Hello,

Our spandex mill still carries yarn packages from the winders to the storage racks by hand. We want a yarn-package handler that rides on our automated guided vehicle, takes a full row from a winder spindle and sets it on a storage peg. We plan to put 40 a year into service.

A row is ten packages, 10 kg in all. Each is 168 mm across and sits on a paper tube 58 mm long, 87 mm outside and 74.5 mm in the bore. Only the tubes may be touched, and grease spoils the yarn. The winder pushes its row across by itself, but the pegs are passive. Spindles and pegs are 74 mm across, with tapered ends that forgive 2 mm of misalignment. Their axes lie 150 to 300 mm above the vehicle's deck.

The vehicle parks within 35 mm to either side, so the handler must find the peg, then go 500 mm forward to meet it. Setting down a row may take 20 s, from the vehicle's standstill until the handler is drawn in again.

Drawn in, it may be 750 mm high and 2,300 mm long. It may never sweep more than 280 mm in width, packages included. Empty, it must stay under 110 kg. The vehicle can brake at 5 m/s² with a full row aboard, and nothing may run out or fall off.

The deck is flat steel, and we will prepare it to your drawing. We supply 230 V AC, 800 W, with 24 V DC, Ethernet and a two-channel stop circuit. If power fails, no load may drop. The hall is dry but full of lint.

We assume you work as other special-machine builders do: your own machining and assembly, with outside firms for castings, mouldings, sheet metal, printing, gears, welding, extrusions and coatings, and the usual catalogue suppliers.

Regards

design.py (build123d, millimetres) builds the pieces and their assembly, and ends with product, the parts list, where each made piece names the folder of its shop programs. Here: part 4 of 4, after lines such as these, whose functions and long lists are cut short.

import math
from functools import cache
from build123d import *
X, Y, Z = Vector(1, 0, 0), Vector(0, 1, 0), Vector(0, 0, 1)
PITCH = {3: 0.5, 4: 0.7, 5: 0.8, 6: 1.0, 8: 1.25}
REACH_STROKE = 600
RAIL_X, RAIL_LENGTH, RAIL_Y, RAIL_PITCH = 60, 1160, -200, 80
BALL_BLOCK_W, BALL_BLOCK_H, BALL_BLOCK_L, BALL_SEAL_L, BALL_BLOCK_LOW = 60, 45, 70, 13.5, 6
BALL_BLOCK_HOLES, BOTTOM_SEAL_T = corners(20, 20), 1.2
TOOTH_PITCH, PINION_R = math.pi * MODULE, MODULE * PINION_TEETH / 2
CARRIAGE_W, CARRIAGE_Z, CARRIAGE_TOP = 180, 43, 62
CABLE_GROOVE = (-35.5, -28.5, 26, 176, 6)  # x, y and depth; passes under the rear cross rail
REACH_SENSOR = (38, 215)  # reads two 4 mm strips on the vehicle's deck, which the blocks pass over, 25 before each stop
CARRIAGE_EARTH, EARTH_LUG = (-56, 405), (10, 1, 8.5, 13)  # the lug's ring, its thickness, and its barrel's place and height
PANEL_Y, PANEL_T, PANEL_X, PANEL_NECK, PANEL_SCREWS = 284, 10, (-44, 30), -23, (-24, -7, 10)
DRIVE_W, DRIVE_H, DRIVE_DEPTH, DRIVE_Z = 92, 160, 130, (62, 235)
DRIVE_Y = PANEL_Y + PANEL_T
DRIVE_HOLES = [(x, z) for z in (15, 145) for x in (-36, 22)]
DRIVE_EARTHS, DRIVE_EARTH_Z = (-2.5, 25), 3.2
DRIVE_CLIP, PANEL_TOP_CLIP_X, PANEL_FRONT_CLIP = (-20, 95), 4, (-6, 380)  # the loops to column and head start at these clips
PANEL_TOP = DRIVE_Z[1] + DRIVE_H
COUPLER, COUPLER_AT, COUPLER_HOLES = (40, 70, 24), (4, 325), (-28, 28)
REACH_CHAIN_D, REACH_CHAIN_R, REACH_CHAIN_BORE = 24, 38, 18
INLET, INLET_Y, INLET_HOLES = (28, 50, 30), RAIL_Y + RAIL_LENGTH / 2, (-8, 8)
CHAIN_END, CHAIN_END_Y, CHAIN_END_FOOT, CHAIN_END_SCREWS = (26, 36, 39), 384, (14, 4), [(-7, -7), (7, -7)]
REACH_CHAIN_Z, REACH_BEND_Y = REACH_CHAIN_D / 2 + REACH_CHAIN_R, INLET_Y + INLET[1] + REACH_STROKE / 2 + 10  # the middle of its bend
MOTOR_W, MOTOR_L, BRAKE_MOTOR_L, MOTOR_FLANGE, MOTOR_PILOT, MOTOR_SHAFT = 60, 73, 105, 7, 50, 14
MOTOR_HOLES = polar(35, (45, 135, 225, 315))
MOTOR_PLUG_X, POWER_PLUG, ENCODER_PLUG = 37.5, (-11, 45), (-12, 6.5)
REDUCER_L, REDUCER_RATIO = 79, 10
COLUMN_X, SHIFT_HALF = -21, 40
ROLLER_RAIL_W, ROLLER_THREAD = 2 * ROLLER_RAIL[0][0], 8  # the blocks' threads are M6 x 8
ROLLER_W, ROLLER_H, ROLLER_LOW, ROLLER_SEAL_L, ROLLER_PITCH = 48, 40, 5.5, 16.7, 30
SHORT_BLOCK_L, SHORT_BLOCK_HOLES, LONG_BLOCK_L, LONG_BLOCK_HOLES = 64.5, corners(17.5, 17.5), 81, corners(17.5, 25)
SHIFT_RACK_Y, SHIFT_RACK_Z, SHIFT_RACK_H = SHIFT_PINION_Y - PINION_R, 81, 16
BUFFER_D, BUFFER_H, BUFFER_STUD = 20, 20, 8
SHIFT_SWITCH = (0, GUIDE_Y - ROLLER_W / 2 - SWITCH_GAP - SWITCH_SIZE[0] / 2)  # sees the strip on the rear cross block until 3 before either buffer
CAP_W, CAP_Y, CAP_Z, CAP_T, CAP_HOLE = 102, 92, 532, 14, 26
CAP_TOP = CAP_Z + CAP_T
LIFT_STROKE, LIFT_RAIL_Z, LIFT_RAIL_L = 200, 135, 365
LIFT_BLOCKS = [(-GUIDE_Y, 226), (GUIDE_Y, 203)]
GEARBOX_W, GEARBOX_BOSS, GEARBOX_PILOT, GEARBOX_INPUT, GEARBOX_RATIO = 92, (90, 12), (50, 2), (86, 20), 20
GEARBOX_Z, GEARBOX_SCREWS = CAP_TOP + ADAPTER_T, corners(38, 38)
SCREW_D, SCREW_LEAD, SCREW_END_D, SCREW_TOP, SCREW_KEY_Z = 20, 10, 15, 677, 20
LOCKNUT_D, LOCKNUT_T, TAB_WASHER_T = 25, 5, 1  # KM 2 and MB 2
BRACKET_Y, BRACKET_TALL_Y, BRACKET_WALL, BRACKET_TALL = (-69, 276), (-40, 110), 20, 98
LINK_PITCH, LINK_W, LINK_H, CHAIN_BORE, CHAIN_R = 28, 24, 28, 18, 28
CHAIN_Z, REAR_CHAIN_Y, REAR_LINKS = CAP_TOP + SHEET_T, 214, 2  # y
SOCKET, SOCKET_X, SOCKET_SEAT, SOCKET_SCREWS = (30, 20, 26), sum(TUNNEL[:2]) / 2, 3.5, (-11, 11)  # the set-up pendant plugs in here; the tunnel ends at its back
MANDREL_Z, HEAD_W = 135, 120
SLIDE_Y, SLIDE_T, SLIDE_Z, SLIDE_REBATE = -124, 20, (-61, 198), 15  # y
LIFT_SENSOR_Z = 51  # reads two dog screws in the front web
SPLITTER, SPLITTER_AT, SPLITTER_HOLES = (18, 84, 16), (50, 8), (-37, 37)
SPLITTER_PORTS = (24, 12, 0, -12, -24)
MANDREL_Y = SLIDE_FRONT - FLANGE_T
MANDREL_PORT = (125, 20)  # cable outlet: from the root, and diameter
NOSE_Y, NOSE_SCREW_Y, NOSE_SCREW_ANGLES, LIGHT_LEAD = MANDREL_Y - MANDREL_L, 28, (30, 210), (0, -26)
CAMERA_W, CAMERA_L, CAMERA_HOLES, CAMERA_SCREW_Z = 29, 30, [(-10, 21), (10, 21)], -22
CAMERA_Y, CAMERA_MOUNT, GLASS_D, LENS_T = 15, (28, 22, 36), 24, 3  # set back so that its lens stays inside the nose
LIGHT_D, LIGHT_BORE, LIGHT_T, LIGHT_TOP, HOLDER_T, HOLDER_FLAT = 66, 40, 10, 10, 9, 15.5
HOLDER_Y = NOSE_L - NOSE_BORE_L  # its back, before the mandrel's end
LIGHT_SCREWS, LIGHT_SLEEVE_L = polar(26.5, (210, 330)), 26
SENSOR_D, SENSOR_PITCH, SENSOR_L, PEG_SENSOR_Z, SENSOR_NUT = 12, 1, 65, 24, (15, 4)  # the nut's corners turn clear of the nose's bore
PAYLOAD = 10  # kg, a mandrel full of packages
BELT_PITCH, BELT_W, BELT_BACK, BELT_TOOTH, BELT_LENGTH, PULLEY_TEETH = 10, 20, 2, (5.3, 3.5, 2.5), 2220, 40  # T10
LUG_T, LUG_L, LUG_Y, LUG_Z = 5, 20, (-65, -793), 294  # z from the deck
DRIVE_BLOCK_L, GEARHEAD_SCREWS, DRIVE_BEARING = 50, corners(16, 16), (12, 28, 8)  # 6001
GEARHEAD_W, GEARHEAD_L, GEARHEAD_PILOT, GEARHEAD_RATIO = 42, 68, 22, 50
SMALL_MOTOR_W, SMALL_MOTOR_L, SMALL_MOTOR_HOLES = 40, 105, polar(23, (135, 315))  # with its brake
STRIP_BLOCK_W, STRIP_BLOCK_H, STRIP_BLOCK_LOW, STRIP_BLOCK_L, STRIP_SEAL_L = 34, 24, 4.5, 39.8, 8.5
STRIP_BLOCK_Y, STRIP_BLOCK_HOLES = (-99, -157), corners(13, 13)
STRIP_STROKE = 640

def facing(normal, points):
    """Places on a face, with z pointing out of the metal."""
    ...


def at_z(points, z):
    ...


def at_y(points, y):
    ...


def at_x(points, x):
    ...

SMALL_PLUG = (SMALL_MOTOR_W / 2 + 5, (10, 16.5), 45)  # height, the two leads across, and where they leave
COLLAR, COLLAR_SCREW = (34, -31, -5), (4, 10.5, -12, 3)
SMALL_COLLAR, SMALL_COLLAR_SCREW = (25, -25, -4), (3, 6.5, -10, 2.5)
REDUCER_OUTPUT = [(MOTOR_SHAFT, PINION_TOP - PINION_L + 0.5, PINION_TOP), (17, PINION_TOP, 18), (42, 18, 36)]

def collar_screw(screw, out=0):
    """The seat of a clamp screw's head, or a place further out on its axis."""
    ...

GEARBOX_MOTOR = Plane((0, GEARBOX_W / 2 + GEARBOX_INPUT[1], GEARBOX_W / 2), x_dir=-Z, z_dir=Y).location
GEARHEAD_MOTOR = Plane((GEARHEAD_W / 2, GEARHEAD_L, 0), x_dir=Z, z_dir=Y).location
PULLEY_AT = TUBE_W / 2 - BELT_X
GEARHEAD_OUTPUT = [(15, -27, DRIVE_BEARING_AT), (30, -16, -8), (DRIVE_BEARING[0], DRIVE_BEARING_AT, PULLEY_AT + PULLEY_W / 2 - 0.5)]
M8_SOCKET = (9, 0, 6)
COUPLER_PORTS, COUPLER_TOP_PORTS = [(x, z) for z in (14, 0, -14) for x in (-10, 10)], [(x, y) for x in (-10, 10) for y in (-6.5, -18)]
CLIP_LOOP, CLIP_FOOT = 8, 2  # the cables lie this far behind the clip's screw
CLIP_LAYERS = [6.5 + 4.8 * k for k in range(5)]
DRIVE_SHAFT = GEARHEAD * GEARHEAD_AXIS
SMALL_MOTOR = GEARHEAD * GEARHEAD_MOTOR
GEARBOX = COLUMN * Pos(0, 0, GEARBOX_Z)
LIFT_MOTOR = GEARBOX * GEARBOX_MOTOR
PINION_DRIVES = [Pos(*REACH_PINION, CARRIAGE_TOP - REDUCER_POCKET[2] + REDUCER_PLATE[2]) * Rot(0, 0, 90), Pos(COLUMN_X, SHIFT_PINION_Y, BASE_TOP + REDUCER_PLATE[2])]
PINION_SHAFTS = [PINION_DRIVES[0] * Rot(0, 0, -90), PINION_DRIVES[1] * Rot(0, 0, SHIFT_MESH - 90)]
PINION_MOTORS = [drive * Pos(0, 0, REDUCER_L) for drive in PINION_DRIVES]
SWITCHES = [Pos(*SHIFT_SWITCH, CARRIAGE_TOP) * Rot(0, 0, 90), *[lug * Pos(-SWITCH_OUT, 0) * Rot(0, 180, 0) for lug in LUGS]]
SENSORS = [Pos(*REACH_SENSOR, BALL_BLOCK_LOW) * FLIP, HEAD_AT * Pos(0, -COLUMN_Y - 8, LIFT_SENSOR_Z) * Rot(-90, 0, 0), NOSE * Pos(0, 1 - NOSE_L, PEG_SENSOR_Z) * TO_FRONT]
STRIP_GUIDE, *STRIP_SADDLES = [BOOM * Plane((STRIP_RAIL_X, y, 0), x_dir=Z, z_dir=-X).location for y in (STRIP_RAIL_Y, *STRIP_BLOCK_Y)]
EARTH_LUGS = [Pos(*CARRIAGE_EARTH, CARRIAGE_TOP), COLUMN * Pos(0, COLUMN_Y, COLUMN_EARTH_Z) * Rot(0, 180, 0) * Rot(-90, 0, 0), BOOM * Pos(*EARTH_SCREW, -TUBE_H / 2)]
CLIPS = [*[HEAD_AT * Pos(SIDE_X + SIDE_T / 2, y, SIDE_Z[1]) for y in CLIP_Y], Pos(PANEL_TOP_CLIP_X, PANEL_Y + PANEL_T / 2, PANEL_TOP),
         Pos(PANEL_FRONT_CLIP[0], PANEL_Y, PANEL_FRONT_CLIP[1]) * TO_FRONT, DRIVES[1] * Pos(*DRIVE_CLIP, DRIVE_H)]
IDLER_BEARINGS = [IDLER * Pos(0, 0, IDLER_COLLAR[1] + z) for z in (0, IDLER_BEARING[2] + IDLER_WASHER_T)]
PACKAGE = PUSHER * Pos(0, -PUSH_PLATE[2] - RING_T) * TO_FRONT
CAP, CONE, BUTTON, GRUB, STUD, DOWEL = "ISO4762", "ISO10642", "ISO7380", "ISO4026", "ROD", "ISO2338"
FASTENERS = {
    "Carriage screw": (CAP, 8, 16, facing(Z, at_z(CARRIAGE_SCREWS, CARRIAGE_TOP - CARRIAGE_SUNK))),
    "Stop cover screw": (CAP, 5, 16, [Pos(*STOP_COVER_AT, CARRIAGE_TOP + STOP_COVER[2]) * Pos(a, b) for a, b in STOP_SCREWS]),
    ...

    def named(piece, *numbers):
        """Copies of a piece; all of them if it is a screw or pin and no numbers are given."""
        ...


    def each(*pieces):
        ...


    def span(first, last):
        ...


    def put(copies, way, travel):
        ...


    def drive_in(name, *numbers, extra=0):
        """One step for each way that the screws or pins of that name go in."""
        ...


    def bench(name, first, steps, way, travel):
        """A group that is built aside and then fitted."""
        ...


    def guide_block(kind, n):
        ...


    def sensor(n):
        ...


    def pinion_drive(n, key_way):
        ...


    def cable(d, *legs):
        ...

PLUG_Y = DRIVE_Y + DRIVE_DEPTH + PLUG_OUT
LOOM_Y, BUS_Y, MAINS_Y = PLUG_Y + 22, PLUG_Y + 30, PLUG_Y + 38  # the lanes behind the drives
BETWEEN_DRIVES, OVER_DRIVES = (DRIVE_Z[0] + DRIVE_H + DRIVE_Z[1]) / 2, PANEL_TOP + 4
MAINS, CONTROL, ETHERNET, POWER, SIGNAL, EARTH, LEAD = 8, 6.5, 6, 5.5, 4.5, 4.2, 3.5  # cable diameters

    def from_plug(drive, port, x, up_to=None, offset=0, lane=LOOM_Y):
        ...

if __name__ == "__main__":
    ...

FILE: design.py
    def from_earth(drive, terminal):
        return [(DRIVE_EARTHS[terminal], y, DRIVE_Z[drive] + DRIVE_EARTH_Z) for y in (DRIVE_Y + DRIVE_DEPTH + 2, PLUG_Y + 12)]

    def to_lug(n, rise):
        return [(EARTH_LUGS[n] * Pos(0, EARTH_LUG[2], EARTH_LUG[3] + z)).position for z in (rise, 0)]

    def through_clip(n, layer):
        return [(CLIPS[n] * Pos(0, CLIP_LOOP + y, CLIP_LAYERS[layer])).position for y in (24, -14)]

    def over_drive(start, n, layer):
        """Up the back of the upper drive, and forward through a clip."""
        (x, y, _), clip = start[-1], through_clip(n, layer)
        return ["carriage", *start, (x, y, clip[0].Z), *clip]

    def head_loop(layer):
        """The arch that gives the head's cables their slack for shift and lift."""
        return [(x, PANEL_Y - ahead, PANEL_TOP + CLIP_LAYERS[layer] + 45) for x, ahead in ((8, 55), (14, 80))]

    def in_reach_chain(side, out, *onward):
        """From the inlet round the chain's rolling bend to the clamp on the carriage."""
        x, low, high = RAIL_X + side, REACH_CHAIN_Z - REACH_CHAIN_R - out, REACH_CHAIN_Z + REACH_CHAIN_R + out
        turn = [(x, CHAIN_END_Y - 30, high), (x, CHAIN_END_Y - 30, onward[0]), (x, onward[1][1], onward[0]), *onward[1:]] if onward else [(x, CHAIN_END_Y + CHAIN_END[1], high)]
        return ["deck", (x, INLET_Y + INLET[1], low), (x, REACH_BEND_Y, low)], ["carriage", (x, REACH_BEND_Y, high), *turn]

    def motor_lead(motor, length, power, back):
        """From a point on the lead, back along the motor, to its plug."""
        across, end = POWER_PLUG if power else (ENCODER_PLUG[1], length + ENCODER_PLUG[0])
        return [(motor * Pos(MOTOR_PLUG_X, across, z)).position for z in (back, end)]

    def in_rear_chain(side, high):
        return [(COLUMN_X - CHAIN_R + side, y, CHAIN_Z + high) for y in (BRACKET_Y[1] + 12, REAR_CHAIN_Y - 8)]

    def pendant_lead():
        """From the rear chain under the gearbox, and straight into the socket's back."""
        tunnel = COLUMN_X + SOCKET_X
        return ["column", *in_rear_chain(-4, 9), (tunnel, 170, CHAIN_Z + 3), (tunnel, 64, CHAIN_Z + 3), (tunnel, 52, CAP_TOP + 3.3), (tunnel, -CAP_W / 2, CAP_TOP + 3.3)]

    def along_head(layer, y):
        """Through the clips on the right lift side plate."""
        start = through_clip(0, layer)[0]
        return [start, (start.X, y, start.Z)]

    def from_splitter(port, y, up_to):
        x, z = COLUMN_X + SPLITTER_AT[0], MANDREL_Z + SPLITTER_AT[1] + SPLITTER_PORTS[port]
        return [(x, MANDREL_Y - SPLITTER[2] - 6, z), (x, y, z), (x, y, up_to)]

    def to_coupler(port, side, y):
        x, z = COUPLER_AT[0] + COUPLER_PORTS[port][0], COUPLER_AT[1] + COUPLER_PORTS[port][1]
        return [(side, y, z), (x, y, z), (x, PANEL_Y - COUPLER[2] - 6, z)]

    def on_coupler(port, up_to):
        x, y = COUPLER_AT[0] + COUPLER_TOP_PORTS[port][0], PANEL_Y + COUPLER_TOP_PORTS[port][1]
        return [(x, y, COUPLER_AT[1] + COUPLER[1] / 2 + M8_SOCKET[2]), (x, y, up_to)]

    PORT_Y, SWITCH_X, SWITCH_Z = MANDREL_Y - MANDREL_PORT[0], SWITCHES[1].position.X, LUG_Z - 7
    SMALL_LEADS = [(SMALL_MOTOR * Pos(SMALL_PLUG[0], y, SMALL_PLUG[2])).position for y in SMALL_PLUG[1]]  # they run back over the motor, and down behind it
    GROOVE_X, GROOVE_Z = (CABLE_GROOVE[0] + CABLE_GROOVE[1]) / 2, CARRIAGE_TOP - 3.5
    MOTOR_TOP = PINION_MOTORS[0].position.Z + BRAKE_MOTOR_L

    def made(name, material, finish, **more):
        return {name: {"folder": name.lower().replace(" ", "_"), "material": material, "finish": finish, **more}}

    def bought(name, what, finish, material, grams, *threads, **more):
        return {name: {"bought": what, "finish": finish, "material": material, "grams": grams, **({"threads": sum(threads, [])} if threads else {}), **more}}

    def threads(d, places, depth, male=False, pitch=None):
        return [{"male": male, "d": d, "pitch": pitch or PITCH[d], "from": list(p.position), "to": list((p * Pos(0, 0, -depth)).position)} for p in places]

    def motor_threads(seat):
        return threads(4, [seat * Pos(x, y) for x, y in MOTOR_HOLES], 12)

    def collar_thread(screw, depth):
        return threads(screw[0], [collar_screw(screw, -screw[3] - 0.5)], depth)

    ALU, STEEL, C45, TURNING = "aluminium 6061-T6", "mild steel S235", "steel C45", "free-cutting steel 11SMnPb30"
    GREY, WARM, BLUE, BLACK, BRIGHT = "#b0b0b0 anodised", "#8c8784 anodised", "#6672b4 anodised", "#181818 paint", "#b4b4b4 steel"
    SERVO = "AC servo motor 200 W 230 V 0.64 Nm, 60 flange, 23-bit absolute encoder, 24 V power-off brake 1.27 Nm in a round housing"
    BRAKE_SERVO = "AC servo motor 200 W 230 V 0.64 Nm, 60 flange, 23-bit absolute encoder, 24 V power-off brake 1.27 Nm"
    SMALL_SERVO, REDUCER = "AC servo motor 100 W 230 V 0.32 Nm, 40 flange, 23-bit absolute encoder, 24 V power-off brake 0.3 Nm", "planetary reducer 60 mm, one stage, 10:1"
    LIFT_GEARBOX, STRIP_GEARHEAD = "right-angle planetary gearbox 90 mm, 20:1, hollow output on taper roller bearings", "right-angle planetary reducer 42 mm, two stages, 50:1"
    BALL_SCREW, DRIVE, CAMERA = "ball screw SFU2010 with flanged nut and wipers", "two-axis AC servo drive 230 V 2 x 200 W with STO, safe stop 1, braking resistor, two brake outputs and two bus ports", "Ethernet area-scan camera 29 x 29 x 42 with 8 mm lens, 24 V 3 W"
    M12, CHAIN = "inductive sensor M12 x 1, 24 V PNP", "energy chain 18 x 18, R 28, half enclosed"
    HGH30, RGH25C, RGH25H = "linear guide block HGH30CA", "linear roller guide block RGH25CA", "linear roller guide block RGH25HA"
    PER_DEGREE = {"rack": math.radians(PINION_R), "screw": SCREW_LEAD / 360, "belt": PULLEY_TEETH * BELT_PITCH / 360}

    def slide(name, on, moves, at, axis, limits, **more):
        return {"name": name, "type": "slide", "on": on, "moves": moves, "at": list(at), "axis": list(axis), "range": limits, **more}

    def spins(name, on, place):
        return {"name": name, "type": "hinge", "on": on, "moves": name, "at": list(place.position), "axis": list(place.z_axis.direction)}

    def geared(rotor, output, ratio, between):
        return {"follows": rotor, "drive": output, "ratio": ratio, "between": between, "unit": True}

    product = {
        "name": "Yarn-package handler for a guided vehicle",
        "yearly": 40,
        "pieces": {
            **made("Carriage plate", ALU, GREY, threads=threads(SENSOR_D, [Pos(*REACH_SENSOR)], CARRIAGE_TOP - BALL_BLOCK_H, pitch=SENSOR_PITCH)),
            **made("Guard bar", ALU, GREY), **made("Rack seat", ALU, GREY), **made("Drive panel", ALU, GREY),
            **made("Stop dog", C45, "blackened steel"), **made("Stop cover", ALU, GREY), **made("Shift stop", ALU, GREY), **made("Stop post", ALU, GREY),
            **made("Reach rack", C45, "#27b445 zinc steel"), **made("Shift rack", C45, "#27b445 zinc steel"), **made("Pinion", C45, "#b88c08 zinc steel"),
            **made("Retainer", TURNING, "blackened steel"), **made("Reducer plate", STEEL, "blackened steel"),
            **made("Column base", ALU, "#5ea1b3 anodised"), **made("Foot housing", ALU, "#8e92a7 anodised"), **made("Column foot", STEEL, BLACK),
            **made("Column plate", STEEL, "#a85106 paint"), **made("Front web", STEEL, BLACK), **made("Rear web", STEEL, BLACK), **made("Column cap", ALU, "#181818 anodised"),
            **made("Adapter plate", ALU, WARM), **made("Chain bracket", "steel DC01", "#c91400 paint"),
            **made("Left lift plate", ALU, WARM), **made("Right lift plate", ALU, WARM), **made("Nut bridge", ALU, WARM),
            **made("Bridge shim", "stainless steel 304", "steel"), **made("Slide shim", "stainless steel 304", "steel"), **made("Switch strip", "stainless steel 304", "steel"), **made("Package catch", "stainless spring steel 301", "steel", flexible=True),
            **made("Slide plate", ALU, WARM, threads=threads(SENSOR_D, facing(-Y, [(0, 0, LIFT_SENSOR_Z)]), SLIDE_T, pitch=SENSOR_PITCH)),
            **made("Mandrel flange", ALU, BLUE), **made("Mandrel spigot", ALU, BLUE), **made("Mandrel", ALU, BLUE), **made("Camera tube", ALU, BLUE),
            **made("Light holder", ALU, "#181818 anodised", threads=threads(SENSOR_D, facing(Y, [(0, 0, PEG_SENSOR_Z)]), HOLDER_T, pitch=SENSOR_PITCH)),
            **made("Boom plate", STEEL, BLACK), **made("Boom shelf", STEEL, BLACK), **made("Boom tube", STEEL, BLACK), **made("Switch arm", STEEL, BLACK), **made("Switch lug", STEEL, BLACK),
            **made("Boom gusset", STEEL, BLACK), **made("Boom strut", STEEL, BLACK), **made("Rail pad", STEEL, BLACK), **made("Stop lug", STEEL, BLACK),
            **made("Drive block", ALU, GREY), **made("Tension block", STEEL, "zinc steel"), **made("Idler shaft", C45, "blackened steel"),
            **made("Idler washer", TURNING, "blackened steel"), **made("Idler retainer", TURNING, "blackened steel"),
            **made("Stripper dog", ALU, "#181818 anodised"), **made("Push rod", ALU, GREY),
            **made("Left frame plate", ALU, GREY), **made("Right frame plate", ALU, GREY), **made("Frame bridge", ALU, GREY), **made("Tie pin", TURNING, "zinc steel"),
            **made("Belt jaw", ALU, GREY), **made("Belt presser", ALU, "#181818 anodised"), **made("Clamp cap", ALU, WARM),
            **made("Stripper plate", ALU, GREY), **made("Stripper ring", "acetal (POM)", "white plastic"),
            **bought("Reach rail", "linear guide rail HGR30 x 1160", BRIGHT, "steel", 5180),
            **bought("Reach block", HGH30, "#3a3a3a steel", "steel", 830, threads(8, facing(Z, at_z(BALL_BLOCK_HOLES, BALL_BLOCK_H)), 10)),
            **bought("Reach block seal", HGH30, "#b80505 plastic", "plastic", 50),
            **bought("Cross rail", "linear roller guide rail RGR25 x 180", BRIGHT, "steel", 555),
            **bought("Cross block", RGH25C, "#005c00 paint", "steel", 570, threads(6, facing(Z, at_z(SHORT_BLOCK_HOLES, ROLLER_H)), ROLLER_THREAD)),
            **bought("Cross block seal", RGH25C, "#b80505 plastic", "plastic", 40),
            **bought("Lift rail", "linear roller guide rail RGR25 x 365", BRIGHT, "steel", 1125),

            **bought("Lift block", RGH25H, "#005c00 paint", "steel", 710, threads(6, facing(Z, at_z(LONG_BLOCK_HOLES, ROLLER_H)), ROLLER_THREAD)),
            **bought("Lift block seal", RGH25H, "#b80505 plastic", "plastic", 40),
            **bought("Strip rail", "linear guide rail EGR15U x 756", BRIGHT, "steel", 930),
            **bought("Strip block", "linear guide block EGH15CA with wipers", "#3a3a3a steel", "steel", 150, threads(4, facing(Z, at_z(STRIP_BLOCK_HOLES, STRIP_BLOCK_H)), 6)),
            **bought("Servo", SERVO, "#4f4f4f paint", "aluminium", 990), **bought("Servo rotor", SERVO, "steel", "steel", 270),
            **bought("Brake servo", BRAKE_SERVO, "#4f4f4f paint", "aluminium", 1030), **bought("Brake servo rotor", BRAKE_SERVO, "steel", "steel", 270),
            **bought("Small servo", SMALL_SERVO, BLACK, "aluminium", 550), **bought("Small servo rotor", SMALL_SERVO, "steel", "steel", 100),
            **bought("Reducer", REDUCER, "#a89ca6 paint", "aluminium", 560, threads(5, facing(-Z, at_z(MOTOR_HOLES, 0)), 10), motor_threads(Pos(0, 0, REDUCER_L))),
            **bought("Reducer shaft", REDUCER, "steel", "steel", 240, threads(5, facing(-Z, [(0, 0, REDUCER_OUTPUT[0][1])]), 14)),
            **bought("Reducer hub", REDUCER, "steel", "steel", 150, collar_thread(COLLAR_SCREW, 10)),
            **bought("Gearbox", LIFT_GEARBOX, "#8e92a7 paint", "aluminium", 2700, threads(5, facing(-Z, at_z(GEARBOX_SCREWS, 0)), 10), motor_threads(GEARBOX_MOTOR)),
            **bought("Gearbox shaft", LIFT_GEARBOX, "steel", "steel", 620), **bought("Gearbox hub", LIFT_GEARBOX, "steel", "steel", 140, collar_thread(COLLAR_SCREW, 10)),
            **bought("Gearhead", STRIP_GEARHEAD, BLACK, "aluminium", 520, threads(4, facing(-X, at_x(GEARHEAD_SCREWS, 0)), 10), threads(4, [GEARHEAD_MOTOR * Pos(x, y) for x, y in SMALL_MOTOR_HOLES], 10)),
            **bought("Gearhead shaft", STRIP_GEARHEAD, "steel", "steel", 115, threads(5, [Pos(0, 0, GEARHEAD_OUTPUT[2][2])], 14)),
            **bought("Gearhead hub", STRIP_GEARHEAD, "steel", "steel", 75, collar_thread(SMALL_COLLAR_SCREW, 8.5)),
            **bought("Ball screw", BALL_SCREW, "steel", "steel", 1150, threads(SCREW_END_D, [Pos(0, 0, SCREW_TOP - GEARBOX_Z)], 18, True, 1)),
            **bought("Ball nut", BALL_SCREW, "steel", "steel", 380),
            **bought("Locknut", "slotted locknut KM 2, M15 x 1", "steel", "steel", 10, threads(SCREW_END_D, [Pos(0, 0, LOCKNUT_T)], LOCKNUT_T, pitch=1)),
            **bought("Tab washer", "tab washer for KM 2", "blackened steel", "steel", 4),
            **bought("Key", "parallel key DIN 6885 A 5 x 5 x 22", "steel", "steel", 4), **bought("Small key", "parallel key DIN 6885 A 4 x 4 x 20", "steel", "steel", 2),
            **{f"{name} bearing {part}": {"bought": f"BEARING {size}"} for name, size in (("Drive", 6001), ("Idler", 6005)) for part in ("outer", "inner")},
            **bought("Drive pulley", "timing pulley T10, 40 teeth, flanged, bore 12 with keyway", "aluminium", "aluminium", 480),
            **bought("Idler pulley", "timing pulley T10, 40 teeth, flanged, bored 47 for bearings", "aluminium", "aluminium", 480),
            **bought("Belt", "timing belt T10 x 20 x 2220, polyurethane with steel cords", "#02943a plastic", "TPU", 210),
            **bought("Buffer", "rubber buffer 20 x 20 with M6 stud", "black rubber", "rubber", 12, threads(6, [Pos()], BUFFER_STUD, True)),
            **bought("Stop pad", "self-adhesive polyurethane buffer pad 24 x 13 x 30, 90 Shore A", "black rubber", "rubber", 11), "Clinch nut": {"bought": "CLINCH M3"},
            **bought("Rear chain", CHAIN + ", run of 2 links", "#a0a5bc plastic", "PA6", 20),
            **bought("Grommet", "rubber grommet for a hole of 20 in a wall of 3", "black rubber", "rubber", 1),
            **bought("Cable clip", "screw-down cable clamp for 5 cables of 5 mm", "black plastic", "PA6", 1),
            **bought("Earth lug", "toothed ring lug M5 for 4 mm2, upright barrel", "steel", "copper", 2),
            **bought("Servo drive", DRIVE, "#b4b4b4 plastic", "aluminium", 1400, threads(4, facing(-Y, at_y(DRIVE_HOLES, 0)), 10), threads(4, [Pos(*DRIVE_CLIP, DRIVE_H)], 8)),
            **bought("Drive cover", DRIVE, "black plastic", "ABS", 30),
            **bought("Drive plug", "keyed drive plug 300 V 8 A", "#b4b4b4 plastic", "PA6", 12), **bought("Mains plug", "keyed mains plug 300 V 16 A, looped through", "#b4b4b4 plastic", "PA6", 25),
            **bought("Bus plug", "latching RJ45 plug, screened", "#b4b4b4 plastic", "PA6", 5),
            **bought("Bus coupler", "field bus coupler 24 V with Ethernet switch, 10 x M8 sockets", "#303030 plastic", "PA6", 120),
            **bought("Splitter", "sensor splitter box 24 V, 5 x M8 sockets and a trunk socket", "#303030 plastic", "PA6", 50),
            **bought("Feed inlet", "M23 hybrid inlet 230 V 16 A with earth, 24 V, STO and Ethernet pins, in a fixed end for an energy chain", "#b4b4b4 paint", "aluminium", 110),
            **bought("Chain end", "moving end with cable clamp for an energy chain 18 x 18", "#a0a5bc plastic", "PA6", 25),
            **bought("Pendant socket", "M17 socket 24 V for a set-up pendant", "#303030 plastic", "PA6", 25),
            **bought("Limit switch", "inductive limit switch 24 V PNP, 5 mm range on steel and aluminium alike", "#b4b4b4 plastic", "PA6", 15),
            **bought("Sensor", M12, "steel", "steel", 22, threads(SENSOR_D, [Pos(0, 0, -1)], SENSOR_L - 1, True, SENSOR_PITCH)), **bought("Sensor face", M12, "#b40000 plastic", "PA6", 0.1),
            **bought("Sensor nut", "jam nut M12 x 1, 15 across flats", "steel", "steel", 2.8, threads(SENSOR_D, [Pos(0, 0, SENSOR_NUT[1])], SENSOR_NUT[1], pitch=SENSOR_PITCH)),
            **bought("Camera", CAMERA, "#5a5c5a paint", "aluminium", 58, threads(3, facing(-Z, at_z(CAMERA_HOLES, -CAMERA_W / 2)), 6)),
            **bought("Camera mount", CAMERA, "black paint", "aluminium", 35), **bought("Image sensor", CAMERA, "#9aa0a8 plastic", "glass", 2), **bought("Lens", CAMERA, "clear", "glass", 3),
            **bought("Ring light", "LED ring light 66 x 40, red, open segment, 24 V 2 W", "#b40000 plastic", "aluminium", 30, threads(3, facing(Y, at_y(LIGHT_SCREWS, 0)), 8)),
            **bought("Paper tube", "paper tube 87 x 74.5 x 58", "#b0b0b0 paint", "card", 60, prop=True), **bought("Yarn", "spandex yarn, wound to 168", "#b0b0b0 paint", "fabric", 700, prop=True),
            **{name: {"bought": f"{standard} {'M' * (standard != DOWEL)}{d}x{length}"} for name, (standard, d, length, _) in FASTENERS.items()},
        },
        "bodies": {
            "deck": [*named("Reach rail", 1, 2), "Reach rack-1", "Feed inlet-1"],
            "carriage": [*named("Reach block", *span(1, 4)), *named("Reach block seal", *span(1, 4)), *named("Cross rail", 1, 2), *named("Buffer", 1, 2), *sensor(1), *named("Switch screw", 1, 2),
                         *named("Servo drive", 1, 2), *named("Drive cover", 1, 2), *named("Drive plug", *span(1, 10)), *named("Mains plug", 1, 2), *named("Stop pad", 1, 2), *named("Shift stop", 1, 2), "Bonding screw-1",
                         *named("Bus plug", *span(1, 4)), *named("Cable clip", 3, 4, 5), *named("Clip screw", 3, 4, 5), "Earth lug-1",
                         *[copy for name in ("Reducer screw", "Slot screw", "Motor screw") for copy in named(name, *span(1, 4))],
                         *each("Carriage plate", "Guard bar", "Rack seat", "Shift rack", "Limit switch", "Sensor nut", "Drive panel", "Bus coupler", "Reducer plate", "Reducer", "Servo",
                               "Stop dog", "Stop cover", "Stop cover screw", "Shift stop screw", "Chain end", "Chain end screw",
                               "Carriage screw", "Cross rail screw", "Guard screw", "Rack screw", "Rack dowel", "Panel screw", "Drive screw", "Coupler screw")],
            "reach pinion": ["Pinion-1", "Reducer shaft-1", "Key-1", "Retainer-1", "Retainer screw-1"],
            "reach rotor": ["Servo rotor-1", "Reducer hub-1", "Collar screw-1"],
            "column": [*guide_block("Cross", 1), *guide_block("Cross", 2), "Reducer plate-2", "Reducer-2", "Servo-2", *named("Reducer screw", *span(5, 8)), *named("Slot screw", *span(5, 8)),
                       *named("Motor screw", *span(5, 12)), *named("Buffer", *span(3, 6)), *named("Column plate", 1, 2), *named("Lift rail", *span(1, 4)),
                       *named("Stop post", 1, 2), *named("Clinch nut", 1, 2), "Bonding screw-2", "Earth lug-2",
                       *each("Column base", "Foot housing", "Column foot", "Front web", "Rear web", "Column cap", "Adapter plate", "Gearbox", "Brake servo", "Chain bracket", "Pendant socket",
                             "Switch strip", "Rear chain", "Post screw", "Foot dowel", "Cap dowel",
                             "Base screw", "Housing screw", "Foot screw", "Lift rail screw", "Dog screw", "Cap screw", "Adapter screw", "Gearbox screw", "Bracket screw", "Chain screw", "Inlet screw")],
            "shift pinion": ["Pinion-2", "Reducer shaft-2", "Key-2", "Retainer-2", "Retainer screw-2"],
            "shift rotor": ["Servo rotor-2", "Reducer hub-2", "Collar screw-2"],
            "lift screw": ["Ball screw-1", "Gearbox shaft-1", "Key-3", "Tab washer-1", "Locknut-1", "Locknut-2"],
            "lift rotor": ["Brake servo rotor-1", "Gearbox hub-1", "Collar screw-3"],
            "head": [*[copy for n in span(1, 4) for copy in guide_block("Lift", n)], *sensor(2), *sensor(3), *named("Sensor nut", 2, 3), *named("Limit switch", 2, 3), *named("Switch screw", *span(3, 6)),
                     *[copy for name in ("Cable clip", "Clip screw", "Switch lug", "Stop lug", "Idler bearing inner", "Package catch") for copy in named(name, 1, 2)],
                     *named("Buffer", 7, 8), "Retainer screw-4", "Earth lug-3",
                     *each("Ball nut", "Nut bridge", "Left lift plate", "Right lift plate", "Slide plate", "Mandrel flange", "Splitter", "Mandrel spigot", "Mandrel", "Grommet", "Camera tube", "Light holder", "Ring light",
                           "Camera", "Camera mount", "Image sensor", "Lens", "Boom plate", "Boom gusset", "Boom shelf", "Boom tube", "Switch arm", "Drive block", "Drive bearing outer", "Gearhead", "Small servo",
                           "Tension block", "Idler shaft", "Idler washer", "Idler retainer", "Belt", "Boom strut", "Rail pad", "Strip rail", "Bridge shim", "Slide shim",
                           "Nut screw", "Lift block screw", "Nut bridge screw", "Slide screw", "Side dowel", "Flange screw", "Flange dowel", "Spigot screw", "Splitter screw", "Root screw",
                           "Nose screw", "Light holder screw", "Camera screw", "Light screw", "Boom screw", "Boom dowel", "Earth screw", "Gearhead screw", "Small motor screw", "Idler screw",
                           "Tension pin", "Jack screw", "Strip rail screw", "Catch screw")],
            "drive pulley": ["Drive pulley-1", "Gearhead shaft-1", "Small key-1", "Drive bearing inner-1", "Retainer-3", "Retainer screw-3"],
            "strip rotor": ["Small servo rotor-1", "Gearhead hub-1", "Small collar screw-1"],
            "idler": ["Idler pulley-1", *named("Idler bearing outer", 1, 2)],
            "stripper": [*[copy for name in ("Strip block", "Belt jaw", "Belt presser", "Clamp cap") for copy in named(name, 1, 2)], *named("Push rod", *span(1, 4)),
                         *each("Left frame plate", "Right frame plate", "Frame bridge", "Stripper dog", "Tie pin", "Stripper plate", "Stripper ring",
                               "Strip block screw", "Stripper dog screw", "Push stud", "Tie screw", "Bridge screw", "Clamp screw", "Stripper plate screw", "Ring screw")],
            "package": ["Paper tube-1", "Yarn-1"],
        },
        "joins": [
            # MAG fillet welds, 4 mm on the column and 2.5 mm on the boom; both are stress-relieved before their seats are cut
            ["Front web-1", "Column plate-1", "weld"], ["Rear web-1", "Column plate-2", "weld"],
            *[[piece, "Column foot-1", "weld"] for piece in ("Front web-1", "Rear web-1", "Column plate-1", "Column plate-2")],
            ["Switch arm-1", "Boom plate-1", "weld"], ["Boom shelf-1", "Boom plate-1", "weld"], ["Boom tube-1", "Boom shelf-1", "weld"],
            *[["Boom gusset-1", piece, "weld"] for piece in ("Boom plate-1", "Boom tube-1", "Switch arm-1")],
            *[[lug, "Switch arm-1", "weld"] for lug in named("Switch lug", 1, 2)], ["Boom strut-1", "Switch arm-1", "weld"],
            *[[piece, "Boom tube-1", "weld"] for piece in ("Boom strut-1", "Rail pad-1", "Stop lug-1", "Stop lug-2")],
            # Epoxy fills the 0.05 gap; it cures in a jig, the tube in V-blocks and the flange on an angle plate, square to 0.3 at the tip
            ["Mandrel-1", "Mandrel spigot-1", "glue"],
            *[[pad, "Carriage plate-1", "glue"] for pad in named("Stop pad", 1, 2)], ["Switch strip-1", "Cross block-2", "glue"],
            ["Tension pin-1", "Boom tube-1", "press"], *[[nut, "Chain bracket-1", "press"] for nut in named("Clinch nut", 1, 2)],
            *[[pin, "Carriage plate-1", "press"] for pin in named("Rack dowel")],
            *[[pin, "Slide plate-1", "press"] for pin in each("Flange dowel", "Boom dowel") + named("Side dowel", 2, 3, 5, 6)],
            *[[pin, "Nut bridge-1", "press"] for pin in named("Side dowel", 1, 4)],
            *[[pin, "Column base-1", "press"] for pin in named("Foot dowel")], *[[f"Cap dowel-{n}", f"Column plate-{n}", "press"] for n in (1, 2)],
            ["Drive bearing outer-1", "Drive block-1", "press"],
            # The inner ring is a push fit, and the pulley clamps it against a shoulder
            ["Drive bearing inner-1", "Gearhead shaft-1", "press"],
            *[[f"Idler bearing outer-{n}", "Idler pulley-1", "press"] for n in (1, 2)],
            *[[hub, rotor, "clamp"] for hub, rotor in (("Reducer hub-1", "Servo rotor-1"), ("Reducer hub-2", "Servo rotor-2"), ("Gearbox hub-1", "Brake servo rotor-1"), ("Gearhead hub-1", "Small servo rotor-1"))],
            # The plugs are pushed in and latch
            *[[f"Drive plug-{n}", f"Servo drive-{(n + 4) // 5}", "press"] for n in span(1, 10)], *[[f"Mains plug-{n}", f"Servo drive-{n}", "press"] for n in (1, 2)],
            *[[f"Bus plug-{n}", f"Servo drive-{(n + 1) // 2}", "press"] for n in span(1, 4)],
            ["Yarn-1", "Paper tube-1", "linked"],
        ],
        "joints": [
            slide("reach", "deck", "carriage", (0, 100, BALL_BLOCK_H / 2), -Y, [0, REACH_STROKE]),
            slide("shift", "carriage", "column", (COLUMN_X, 0, SHIFT_RACK_Z), X, [-SHIFT_HALF - COLUMN_X, SHIFT_HALF - COLUMN_X]),
            slide("lift", "column", "head", (COLUMN_X, 0, LIFT_BLOCKS[1][1]), Z, [0, LIFT_STROKE]),
            slide("strip", "head", "stripper", STRIP_SADDLES[0].position, -Y, [0, STRIP_STROKE]),
            slide("package", "head", "package", PACKAGE.position, -Y, [0, STRIP_STROKE + 10], loose=True),
            spins("reach pinion", "carriage", PINION_DRIVES[0]), spins("reach rotor", "carriage", PINION_MOTORS[0]),
            spins("shift pinion", "column", PINION_DRIVES[1]), spins("shift rotor", "column", PINION_MOTORS[1]),
            spins("lift screw", "column", GEARBOX), spins("lift rotor", "column", LIFT_MOTOR),
            spins("drive pulley", "head", DRIVE_SHAFT * Pos(0, 0, PULLEY_AT)), spins("strip rotor", "head", SMALL_MOTOR), spins("idler", "head", IDLER_BEARINGS[1]),
        ],
        "stops": [
            {"joint": "reach", "at": 0, "between": ["Stop dog-1", "Reach rack-1"]}, {"joint": "reach", "at": REACH_STROKE, "between": ["Stop dog-1", "Reach rack-1"]},
            {"joint": "shift", "at": -SHIFT_HALF - COLUMN_X, "between": ["Foot housing-1", "Buffer-1"]}, {"joint": "shift", "at": SHIFT_HALF - COLUMN_X, "between": ["Foot housing-1", "Buffer-2"]},
            {"joint": "lift", "at": 0, "between": ["Nut bridge-1", "Buffer-3"]}, {"joint": "lift", "at": LIFT_STROKE, "between": ["Nut bridge-1", "Buffer-5"]},
            {"joint": "strip", "at": 0, "between": ["Stripper dog-1", "Buffer-7"]}, {"joint": "strip", "at": STRIP_STROKE, "between": ["Stripper dog-1", "Buffer-8"]},
        ],
        "bends": [[catch, "Paper tube-1"] for catch in named("Package catch", 1, 2)],
        "couples": [
            {"follows": "reach pinion", "drive": "reach", "ratio": 1 / PER_DEGREE["rack"], "between": ["Pinion-1", "Reach rack-1"]},
            {"follows": "shift pinion", "drive": "shift", "ratio": -1 / PER_DEGREE["rack"], "between": ["Pinion-2", "Shift rack-1"]},
            {"follows": "lift screw", "drive": "lift", "ratio": -1 / PER_DEGREE["screw"], "between": ["Ball screw-1", "Ball nut-1"], "unit": True},
            {"follows": "drive pulley", "drive": "strip", "ratio": -1 / PER_DEGREE["belt"], "between": ["Drive pulley-1", "Belt jaw-1"], "belt": "Belt-1"},
            {"follows": "idler", "drive": "drive pulley", "between": ["Idler pulley-1", "Drive pulley-1"], "belt": "Belt-1"},
            geared("reach rotor", "reach pinion", REDUCER_RATIO, ["Reducer hub-1", "Reducer shaft-1"]), geared("shift rotor", "shift pinion", REDUCER_RATIO, ["Reducer hub-2", "Reducer shaft-2"]),
            geared("lift rotor", "lift screw", GEARBOX_RATIO, ["Gearbox hub-1", "Gearbox shaft-1"]), geared("strip rotor", "drive pulley", GEARHEAD_RATIO, ["Gearhead hub-1", "Gearhead shaft-1"]),
        ],
        # 0.64 Nm x 10 x 0.94 on an 18 mm radius; 0.64 Nm x 20 x 0.86 on a 10 mm lead at 0.9; 0.32 Nm x 50 x 0.88 on a 63.7 mm radius; all at 3000 rpm
        # Working loads: reach 90 kg at 3 m/s2; lift 420 N; stripper 110 N, of which 60 at the catches. The lift's force is limited to 1500 N, which head and mandrel bear at the nose.
        # A brake gives 700 N at its rack: alone it stops the reach from full speed in 35 mm, and it holds reach or shift while the vehicle brakes at 7 m/s2.
        # The stripper's brake holds 235 N at its belt, against 73 from frame and row while the vehicle brakes at 5 m/s2.
        "drives": [
            {"joint": "reach", "by": ["Servo-1", "Servo rotor-1"], "rated": 330, "peak": 990, "speed": 565, "brake": True},
            {"joint": "shift", "by": ["Servo-2", "Servo rotor-2"], "rated": 330, "peak": 990, "speed": 100, "brake": True},
            {"joint": "lift", "by": ["Brake servo-1", "Brake servo rotor-1"], "rated": 6200, "peak": 12000, "speed": 25, "brake": True},
            {"joint": "strip", "by": ["Small servo-1", "Small servo rotor-1"], "rated": 220, "peak": 440, "speed": 400, "brake": True},
        ],
        "tools": [{"on": "Mandrel-1", "at": [COLUMN_X, NOSE_Y, MANDREL_Z], "payload_kg": PAYLOAD}],
        # Rails, both from the vehicle, by the inlet on the deck and the reach chain:
        #   230 V AC, 5 A (15 A peak), behind its 10 A breaker, filter and contactor, 3 x 1.5 mm2, to the lower drive and on to the upper one.
        #   Its earth core bonds drives and motors. Carriage, column and boom each have a 4 mm2 lead from a drive's earth terminal to a lug of their own;
        #   the head's plates and the mandrel are bonded to the boom by their screwed faces, which are masked and bare.
        #   24 V DC, 3.3 A, fused at 4 A, in the control cable with the vehicle's two stop channels, to the lower drive, the upper one and the coupler.
        #   A stop brakes all axes under power; 0.3 s later the brakes drop, and the contactor and both drives' STO inputs open. Without 24 V the brakes drop at once.
        # Ethernet runs from port to port: inlet, lower drive, upper drive, the coupler's switch, camera.
        # Lower drive: output B, reach motor and encoder; output A, shift motor and encoder (1.6 A, 4.8 A peak; 6 x 0.5 mm2 with the 24 V 0.35 A brake).
        # Upper drive: output B, lift motor with its brake, and encoder; output A, stripper motor with its 24 V 0.3 A brake, and encoder (1.1 A, 3.3 A peak); its inputs, the pendant.
        # Bus coupler: reach sensor, shift switch, camera, and the trunk to the splitter.
        # Splitter: lift sensor, ring light, peg sensor, and the stripper's two limit switches.
        "cables": [
            {**cable(REACH_CHAIN_D, *in_reach_chain(0, 0)), "finish": "#a0a5bc plastic"},  # the reach's energy chain, 18 x 18 inside, R 38, 27 links, as its envelope
            cable(MAINS, *in_reach_chain(-4.5, -4, 140, *from_plug(0, "mains", -27, offset=3, lane=MAINS_Y)[::-1])),  # mains
            cable(CONTROL, *in_reach_chain(4.5, -4, 128, *from_plug(0, "control", -31, offset=-9, lane=MAINS_Y)[::-1])),  # 24 V and stop channels
            cable(ETHERNET, *in_reach_chain(0, 4.5, 134, *from_plug(0, "bus in", 21, lane=BUS_Y)[::-1])),  # Ethernet
            cable(MAINS, ["carriage", *from_plug(0, "mains", -27, offset=20, lane=MAINS_Y), *from_plug(1, "mains", -27, offset=-15, lane=MAINS_Y)[::-1]]),  # mains to the upper drive
            cable(SIGNAL, ["carriage", *from_plug(0, "control", -36, offset=10), *from_plug(1, "control", -36, offset=-11)[::-1]]),  # control to the upper drive
            cable(SIGNAL, ["carriage", *from_plug(0, "bus out", -6, lane=BUS_Y), *from_plug(1, "bus in", 22, lane=BUS_Y)[::-1]]),  # Ethernet to the upper drive
            cable(SIGNAL, ["carriage", *from_plug(1, "control", -34, OVER_DRIVES, lane=BUS_Y), (-34, 372, OVER_DRIVES), (14, 320, OVER_DRIVES), *on_coupler(3, OVER_DRIVES)[::-1]]),  # 24 V to the coupler
            cable(SIGNAL, ["carriage", *from_plug(1, "bus out", -6, OVER_DRIVES + 6, lane=BUS_Y), *on_coupler(2, OVER_DRIVES + 6)[::-1]]),  # Ethernet to the coupler
            cable(POWER, over_drive(from_plug(1, "control", -36, offset=11), 4, 2), pendant_lead()),  # pendant
            cable(POWER, ["carriage", *from_plug(0, "motor B", -1, BETWEEN_DRIVES), *motor_lead(PINION_MOTORS[0], MOTOR_L, True, BETWEEN_DRIVES - PINION_MOTORS[0].position.Z)]),  # reach motor and brake
            cable(SIGNAL, ["carriage", *from_plug(0, "encoder B", -11, BETWEEN_DRIVES), *motor_lead(PINION_MOTORS[0], MOTOR_L, False, BETWEEN_DRIVES - PINION_MOTORS[0].position.Z)]),  # reach encoder
            cable(POWER, ["carriage", *from_plug(0, "motor A", 27, BETWEEN_DRIVES), (27, PANEL_Y - 10, BETWEEN_DRIVES), (27, 250, MOTOR_TOP + 10)],
                  ["column", *motor_lead(PINION_MOTORS[1], MOTOR_L, True, 80)]),  # shift motor and brake
            cable(SIGNAL, ["carriage", *from_plug(0, "encoder A", 17, BETWEEN_DRIVES), (17, PANEL_Y - 10, BETWEEN_DRIVES), (17, 250, MOTOR_TOP + 10)],
                  ["column", *motor_lead(PINION_MOTORS[1], MOTOR_L, False, 70)]),  # shift encoder
            cable(POWER, over_drive(from_plug(1, "motor B", -1), 4, 4), ["column", *in_rear_chain(4, 18), *motor_lead(LIFT_MOTOR, BRAKE_MOTOR_L, True, 100)]),  # lift motor and brake
            cable(SIGNAL, over_drive(from_plug(1, "encoder B", -11), 4, 3), ["column", *in_rear_chain(-3, 18), *motor_lead(LIFT_MOTOR, BRAKE_MOTOR_L, False, 104)]),  # lift encoder
            cable(POWER, over_drive(from_plug(1, "motor A", 27), 2, 4) + head_loop(4), ["head", *along_head(4, -90), (40, -106, 392), (29, -140, 392), SMALL_LEADS[1]]),  # stripper motor and brake
            cable(SIGNAL, over_drive(from_plug(1, "encoder A", 17), 2, 3) + head_loop(3), ["head", *along_head(3, -94), (22.5, -112, 392), SMALL_LEADS[0]]),  # stripper encoder
            cable(SIGNAL, ["carriage", *on_coupler(0, OVER_DRIVES + 14), *head_loop(1)], ["head", *along_head(1, -94), (29, -116, 340), (29, MANDREL_Y - SPLITTER[2] / 2, 345),
                  (29, MANDREL_Y - SPLITTER[2] / 2, MANDREL_Z + SPLITTER_AT[1] + SPLITTER[1] / 2 + M8_SOCKET[2])]),  # trunk to the splitter
            cable(SIGNAL, ["carriage", *on_coupler(1, OVER_DRIVES + 14), *head_loop(0)],
                  ["head", *along_head(0, -96), (22.5, -118, 339), (22.5, -174, 339), (22.5, -174, 208), (COLUMN_X - 3, PORT_Y, 208), (COLUMN_X - 3, PORT_Y, MANDREL_Z),
                   (COLUMN_X, NOSE_Y + CAMERA_Y + CAMERA_L + M8_SOCKET[2], MANDREL_Z)]),  # camera
            cable(LEAD, ["head", *from_splitter(0, -195, 192), (COLUMN_X, -195, MANDREL_Z + LIFT_SENSOR_Z), (SENSORS[1] * Pos(0, 0, -SENSOR_L)).position]),  # lift sensor
            cable(LEAD, ["head", *from_splitter(1, -202, 200), (COLUMN_X + 3, PORT_Y + 3, 200), (COLUMN_X + 3, PORT_Y + 3, MANDREL_Z + LIGHT_LEAD[1]),
                         (COLUMN_X, NOSE_Y + 100, MANDREL_Z + LIGHT_LEAD[1]), (COLUMN_X, NOSE_Y - HOLDER_Y - HOLDER_T + LIGHT_SLEEVE_L, MANDREL_Z + LIGHT_LEAD[1])]),  # ring light
            cable(LEAD, ["head", *from_splitter(2, -209, 194), (COLUMN_X + 3, PORT_Y - 2, 194), (COLUMN_X + 3, PORT_Y - 2, MANDREL_Z + PEG_SENSOR_Z),
                         (SENSORS[2] * Pos(0, 0, -SENSOR_L)).position]),  # peg sensor
            cable(LEAD, ["head", *from_splitter(3, -216, 228), (SWITCH_X, -216, 228), (SWITCH_X, -216, SWITCH_Z), (SWITCHES[1] * Pos(0, 6, 7)).position]),  # stripper drawn back
            cable(LEAD, ["head", *from_splitter(4, -223, 234), (-36, -223, 234), (-36, -223, 262), (-36, -1010, 262), (SWITCH_X, -1050, SWITCH_Z), (SWITCHES[2] * Pos(0, 6, 7)).position]),  # stripper out
            cable(LEAD, ["carriage", *to_coupler(3, REACH_SENSOR[0], REACH_SENSOR[1])[::-1], (SENSORS[0] * Pos(0, 0, -SENSOR_L)).position]),  # reach sensor
            cable(LEAD, ["carriage", (SWITCHES[0] * Pos(0, 6, 7)).position, (GROOVE_X, SHIFT_SWITCH[1], CARRIAGE_TOP + 3), (GROOVE_X, 56, GROOVE_Z), (GROOVE_X, 150, GROOVE_Z),
                         (GROOVE_X, 190, 80), (GROOVE_X, 190, MOTOR_TOP + 10), (GROOVE_X, 236, MOTOR_TOP + 30), *to_coupler(4, GROOVE_X, 236)]),  # shift switch
            cable(EARTH, ["carriage", *from_earth(0, 0), (CARRIAGE_EARTH[0], PLUG_Y + 12, to_lug(0, 18)[0].Z), *to_lug(0, 18)]),  # the carriage's earth
            cable(EARTH, over_drive([*from_earth(1, 0), (8, PLUG_Y + 12, DRIVE_Z[1] + 40)], 2, 1) + [(4, 250, 400), (-4, 215, 355)], ["column", *to_lug(1, 10)]),  # the column's earth
            cable(EARTH, over_drive([*from_earth(1, 1), (36, PLUG_Y + 12, DRIVE_Z[1] + 40)], 2, 2) + head_loop(2),
                  ["head", *along_head(2, -92), (42, -128, 400), (12, -165, to_lug(2, 43)[0].Z), *to_lug(2, 43)]),  # the head's earth
        ],
        "order": [
            {"put": [*named("Reach rail", 1, 2), "Reach rack-1"]},
            *bench("carriage", ["Carriage plate-1"], [
                *[put(guide_block("Reach", n), -Z, 20) for n in span(1, 4)], *drive_in("Carriage screw"),
                *bench("drives", ["Drive panel-1"], [
                    *[put([f"Servo drive-{n}", f"Drive cover-{n}"], Y, 20) for n in (1, 2)], *drive_in("Drive screw"),
                    put([*named("Drive plug", *span(1, 10)), *named("Mains plug", 1, 2), *named("Bus plug", *span(1, 4))], Y, 20)], Z, 20),
                *drive_in("Panel screw")], Y, 560),
            put(["Feed inlet-1"], Y, 60), put(["Chain end-1"], Z, 20), *drive_in("Chain end screw"),
            put(["Stop dog-1"], Z, 35), put(named("Stop pad", 1, 2), Z, 20), put(["Stop cover-1"], Z, 15), *drive_in("Stop cover screw"),
            put(sensor(1), Z, 70), put(["Sensor nut-1"], Z, 20), put(["Earth lug-1"], Z, 15), *drive_in("Bonding screw", 1), *pinion_drive(1, X), put(["Bus coupler-1"], -Y, 20), *drive_in("Coupler screw"),
            put(named("Cable clip", 3, 5), Z, 20), put(["Cable clip-4"], -Y, 20), *drive_in("Clip screw", 3, 4, 5),
            put(named("Cross rail", 1, 2), Z, 20), *drive_in("Cross rail screw"), put(["Guard bar-1", "Rack seat-1"], Z, 30), *drive_in("Guard screw"),
            put(["Shift rack-1"], Z, 20), *drive_in("Rack dowel"), *drive_in("Rack screw"), put(["Limit switch-1"], Z, 30), *drive_in("Switch screw", 1, 2),
            *bench("left stop", ["Shift stop-1"], [put(["Buffer-1"], X, 15)], Z, 30), *bench("right stop", ["Shift stop-2"], [put(["Buffer-2"], -X, 15)], Z, 30), *drive_in("Shift stop screw"),
            put(guide_block("Cross", 1), -X, 130), *bench("rear cross guide", guide_block("Cross", 2), [put(["Switch strip-1"], -Y, 15)], -X, 130),
            *bench("base", ["Column base-1"], [put(["Foot housing-1"], -Z, 20), *drive_in("Housing screw"), *drive_in("Foot dowel")], Z, 40),
            *drive_in("Base screw"),
            *bench("column", ["Column foot-1"], [
                *bench("front upright", ["Column plate-1"], [put(["Front web-1"], -Y, 20)], Z, 20), *bench("rear upright", ["Column plate-2"], [put(["Rear web-1"], Y, 20)], Z, 20)], Z, 20),
            *drive_in("Foot screw"), put(named("Buffer", 3, 4), Z, 20), *drive_in("Dog screw"), put(["Earth lug-2"], Y, 15), *drive_in("Bonding screw", 2), *drive_in("Cap dowel"),
            put(named("Lift rail", 1, 3), -X, 30), put(named("Lift rail", 2, 4), X, 30), *drive_in("Lift rail screw"), *[put(guide_block("Lift", n), Z, 400) for n in span(1, 4)],
            *pinion_drive(2, PINION_SHAFTS[1].x_axis.direction),
            *bench("screw", ["Ball screw-1", "Ball nut-1"], [put(["Nut bridge-1"], Z, 540), *drive_in("Nut screw"), put(["Key-3"], X, 10)], Z, 450),
            *bench("cap", ["Column cap-1"], [put(named("Stop post", 1, 2), -Z, 15), *drive_in("Post screw"), put(named("Buffer", 5, 6), -Z, 15)], Z, 320), *drive_in("Cap screw"),
            *bench("lift drive", ["Gearbox-1", "Gearbox shaft-1", "Gearbox hub-1"], [
                put(["Adapter plate-1"], -Z, 15), *drive_in("Gearbox screw"), put(["Brake servo-1", "Brake servo rotor-1"], Y, 35), *drive_in("Motor screw", *span(9, 12)),
                *drive_in("Collar screw", 3, extra=35), put(["Pendant socket-1"], -Y, 15), *drive_in("Inlet screw", extra=10)], Z, 140),
            *drive_in("Adapter screw"), put(["Tab washer-1"], Z, 20), put(["Locknut-1"], Z, 20), put(["Locknut-2"], Z, 20),
            *bench("bracket", ["Chain bracket-1"], [put(named("Clinch nut", 1, 2), -Z, 10)], -X, 70), *drive_in("Bracket screw"),
            put(["Rear chain-1"], Z, 30), *drive_in("Chain screw"),

            # The shims are picked to suit; the nut's screws are tightened last, with the head run up to the top
            put(["Left lift plate-1"], -X, 20), put(["Bridge shim-1"], X, 20), put(["Right lift plate-1"], X, 20), *drive_in("Lift block screw"), *drive_in("Nut bridge screw"),
            *bench("slide", ["Slide plate-1"], [put(sensor(2), -Y, 45), put(["Sensor nut-2"], Y, 20)], -Y, 30),
            put(["Slide shim-1"], Z, 180), *drive_in("Side dowel"), *drive_in("Slide screw"), put(named("Cable clip", 1, 2), Z, 20), *drive_in("Clip screw", 1, 2), *drive_in("Flange dowel"), *drive_in("Boom dowel"),
            *bench("mandrel", ["Mandrel flange-1"], [
                put(["Mandrel spigot-1"], -Y, 15), *drive_in("Spigot screw"), put(["Splitter-1"], -Y, 15), *drive_in("Splitter screw"), put(["Mandrel-1"], -Y, 110), *drive_in("Root screw"),
                put(["Grommet-1"], Z, 15)], -Y, 30),
            *drive_in("Flange screw"),
            *bench("boom", ["Boom plate-1"], [
                put(["Switch arm-1"], -Y, 15), put(named("Switch lug", 1, 2), -X, 15), put(["Boom strut-1"], Z, 15),
                *bench("upper boom", ["Boom tube-1"], [put(["Boom shelf-1"], -Z, 15), put(["Rail pad-1"], -X, 15), put(named("Stop lug", 1, 2), Z, 15)], Z, 15),
                put(["Boom gusset-1"], -X, 15), put(["Buffer-7"], -Y, 15), put(["Buffer-8"], Y, 15),
                put(["Strip rail-1"], -X, 20), *drive_in("Strip rail screw"), put(["Strip block-2"], Y, 125), put(["Strip block-1"], Y, 70),
                *bench("drive block", ["Drive block-1"], [put(["Drive bearing outer-1", "Drive bearing inner-1"], -X, 15)], Y, 190),
                *drive_in("Tension pin"), put(["Earth lug-3"], Z, 15), *drive_in("Earth screw"), put(named("Limit switch", 2, 3), -Z, 15), *drive_in("Switch screw", *span(3, 6))], -Y, 20),
            *drive_in("Boom screw"),
            *bench("stripper drive", ["Gearhead-1", "Gearhead shaft-1", "Gearhead hub-1"], [
                put(["Small servo-1", "Small servo rotor-1"], Y, 30), *drive_in("Small motor screw"), *drive_in("Small collar screw", extra=15)], X, 60),
            *drive_in("Gearhead screw"), put(["Small key-1"], Z, 10), put(["Drive pulley-1"], -X, 40), put(["Retainer-3"], -X, 10), *drive_in("Retainer screw", 3),
            put(["Tension block-1"], -Y, 70), *drive_in("Jack screw"),
            *bench("idler", ["Idler shaft-1"], [
                *bench("idler wheel", ["Idler pulley-1"], [put(["Idler bearing outer-1", "Idler bearing inner-1"], X, 20), put(["Idler washer-1"], -X, 20),
                                                           put(["Idler bearing outer-2", "Idler bearing inner-2"], -X, 20)], -X, 35),
                put(["Idler retainer-1"], -X, 10), *drive_in("Retainer screw", 4)], -X, 20),
            *drive_in("Idler screw"),
            # The endless belt is laid over the drive pulley and the loosened idler, then tensioned by the jack screw
            {"put": ["Belt-1"], "in_place": "threaded"},
            put(["Left frame plate-1"], -X, 30), *drive_in("Strip block screw"), {"put": named("Belt jaw", 1, 2), "path": [[0, 0, -2.9], [50, 0, 0], [0, 0, 40]]},
            *bench("bridge", ["Frame bridge-1"], [put(["Stripper dog-1"], -Z, 15), *drive_in("Stripper dog screw")], Z, 45), *drive_in("Bridge screw", 1, 2),
            put(["Right frame plate-1"], X, 30), *drive_in("Bridge screw", 3, 4), put(["Tie pin-1"], X, 110), *drive_in("Tie screw"),
            put(named("Belt presser", 1, 2), Z, 20), put(named("Clamp cap", 1, 2), Z, 15), *drive_in("Clamp screw"),
            *drive_in("Push stud"), put(named("Push rod", *span(1, 4)), -Y, 25), put(["Stripper plate-1"], -Y, 700), *drive_in("Stripper plate screw"),
            put(["Stripper ring-1"], -Y, 700), *drive_in("Ring screw"),
            *bench("camera head", ["Camera tube-1"], [
                put(["Camera-1", "Camera mount-1", "Image sensor-1", "Lens-1"], Y, 105), *drive_in("Camera screw"),
                *bench("light", ["Light holder-1"], [put(sensor(3), -Y, 65), put(["Sensor nut-3"], -Y, 15), put(["Ring light-1"], -Y, 15), *drive_in("Light screw")], -Y, 75),
                *drive_in("Light holder screw")], -Y, 85),
            *drive_in("Nose screw"), put(["Package catch-1"], -X, 20), put(["Package catch-2"], X, 20), *drive_in("Catch screw"),
            *bench("package", ["Paper tube-1"], [{"put": ["Yarn-1"], "in_place": "wound"}], -Y, 660),
        ],
        "show": [
            {"move": {"lift": 45, "shift": 45}, "seconds": 1.9},
            {"move": {"reach": 520, "lift": 75}, "seconds": 1.4},
            {"move": {"strip": 580, "package": 580}, "seconds": 1.8},
            {"move": {"strip": 0, "reach": 0, "lift": 35, "shift": 0}, "seconds": 1.8},
        ],
        "carries": [{"on": ["Mandrel-1"], "newtons": round(9.81 * PAYLOAD)}],
        "stands": False,
        "mounted": [*named("Reach rail", 1, 2), "Reach rack-1", "Feed inlet-1"],  # rails and inlet on the vehicle's deck, the rack on its 20 mm riser, all by the vehicle's screws
        "part_of": "automated guided vehicle",
        "spec": {"size": [180, None, 678], "grams": 80000, "volts": 230, "watts": 800},
    }
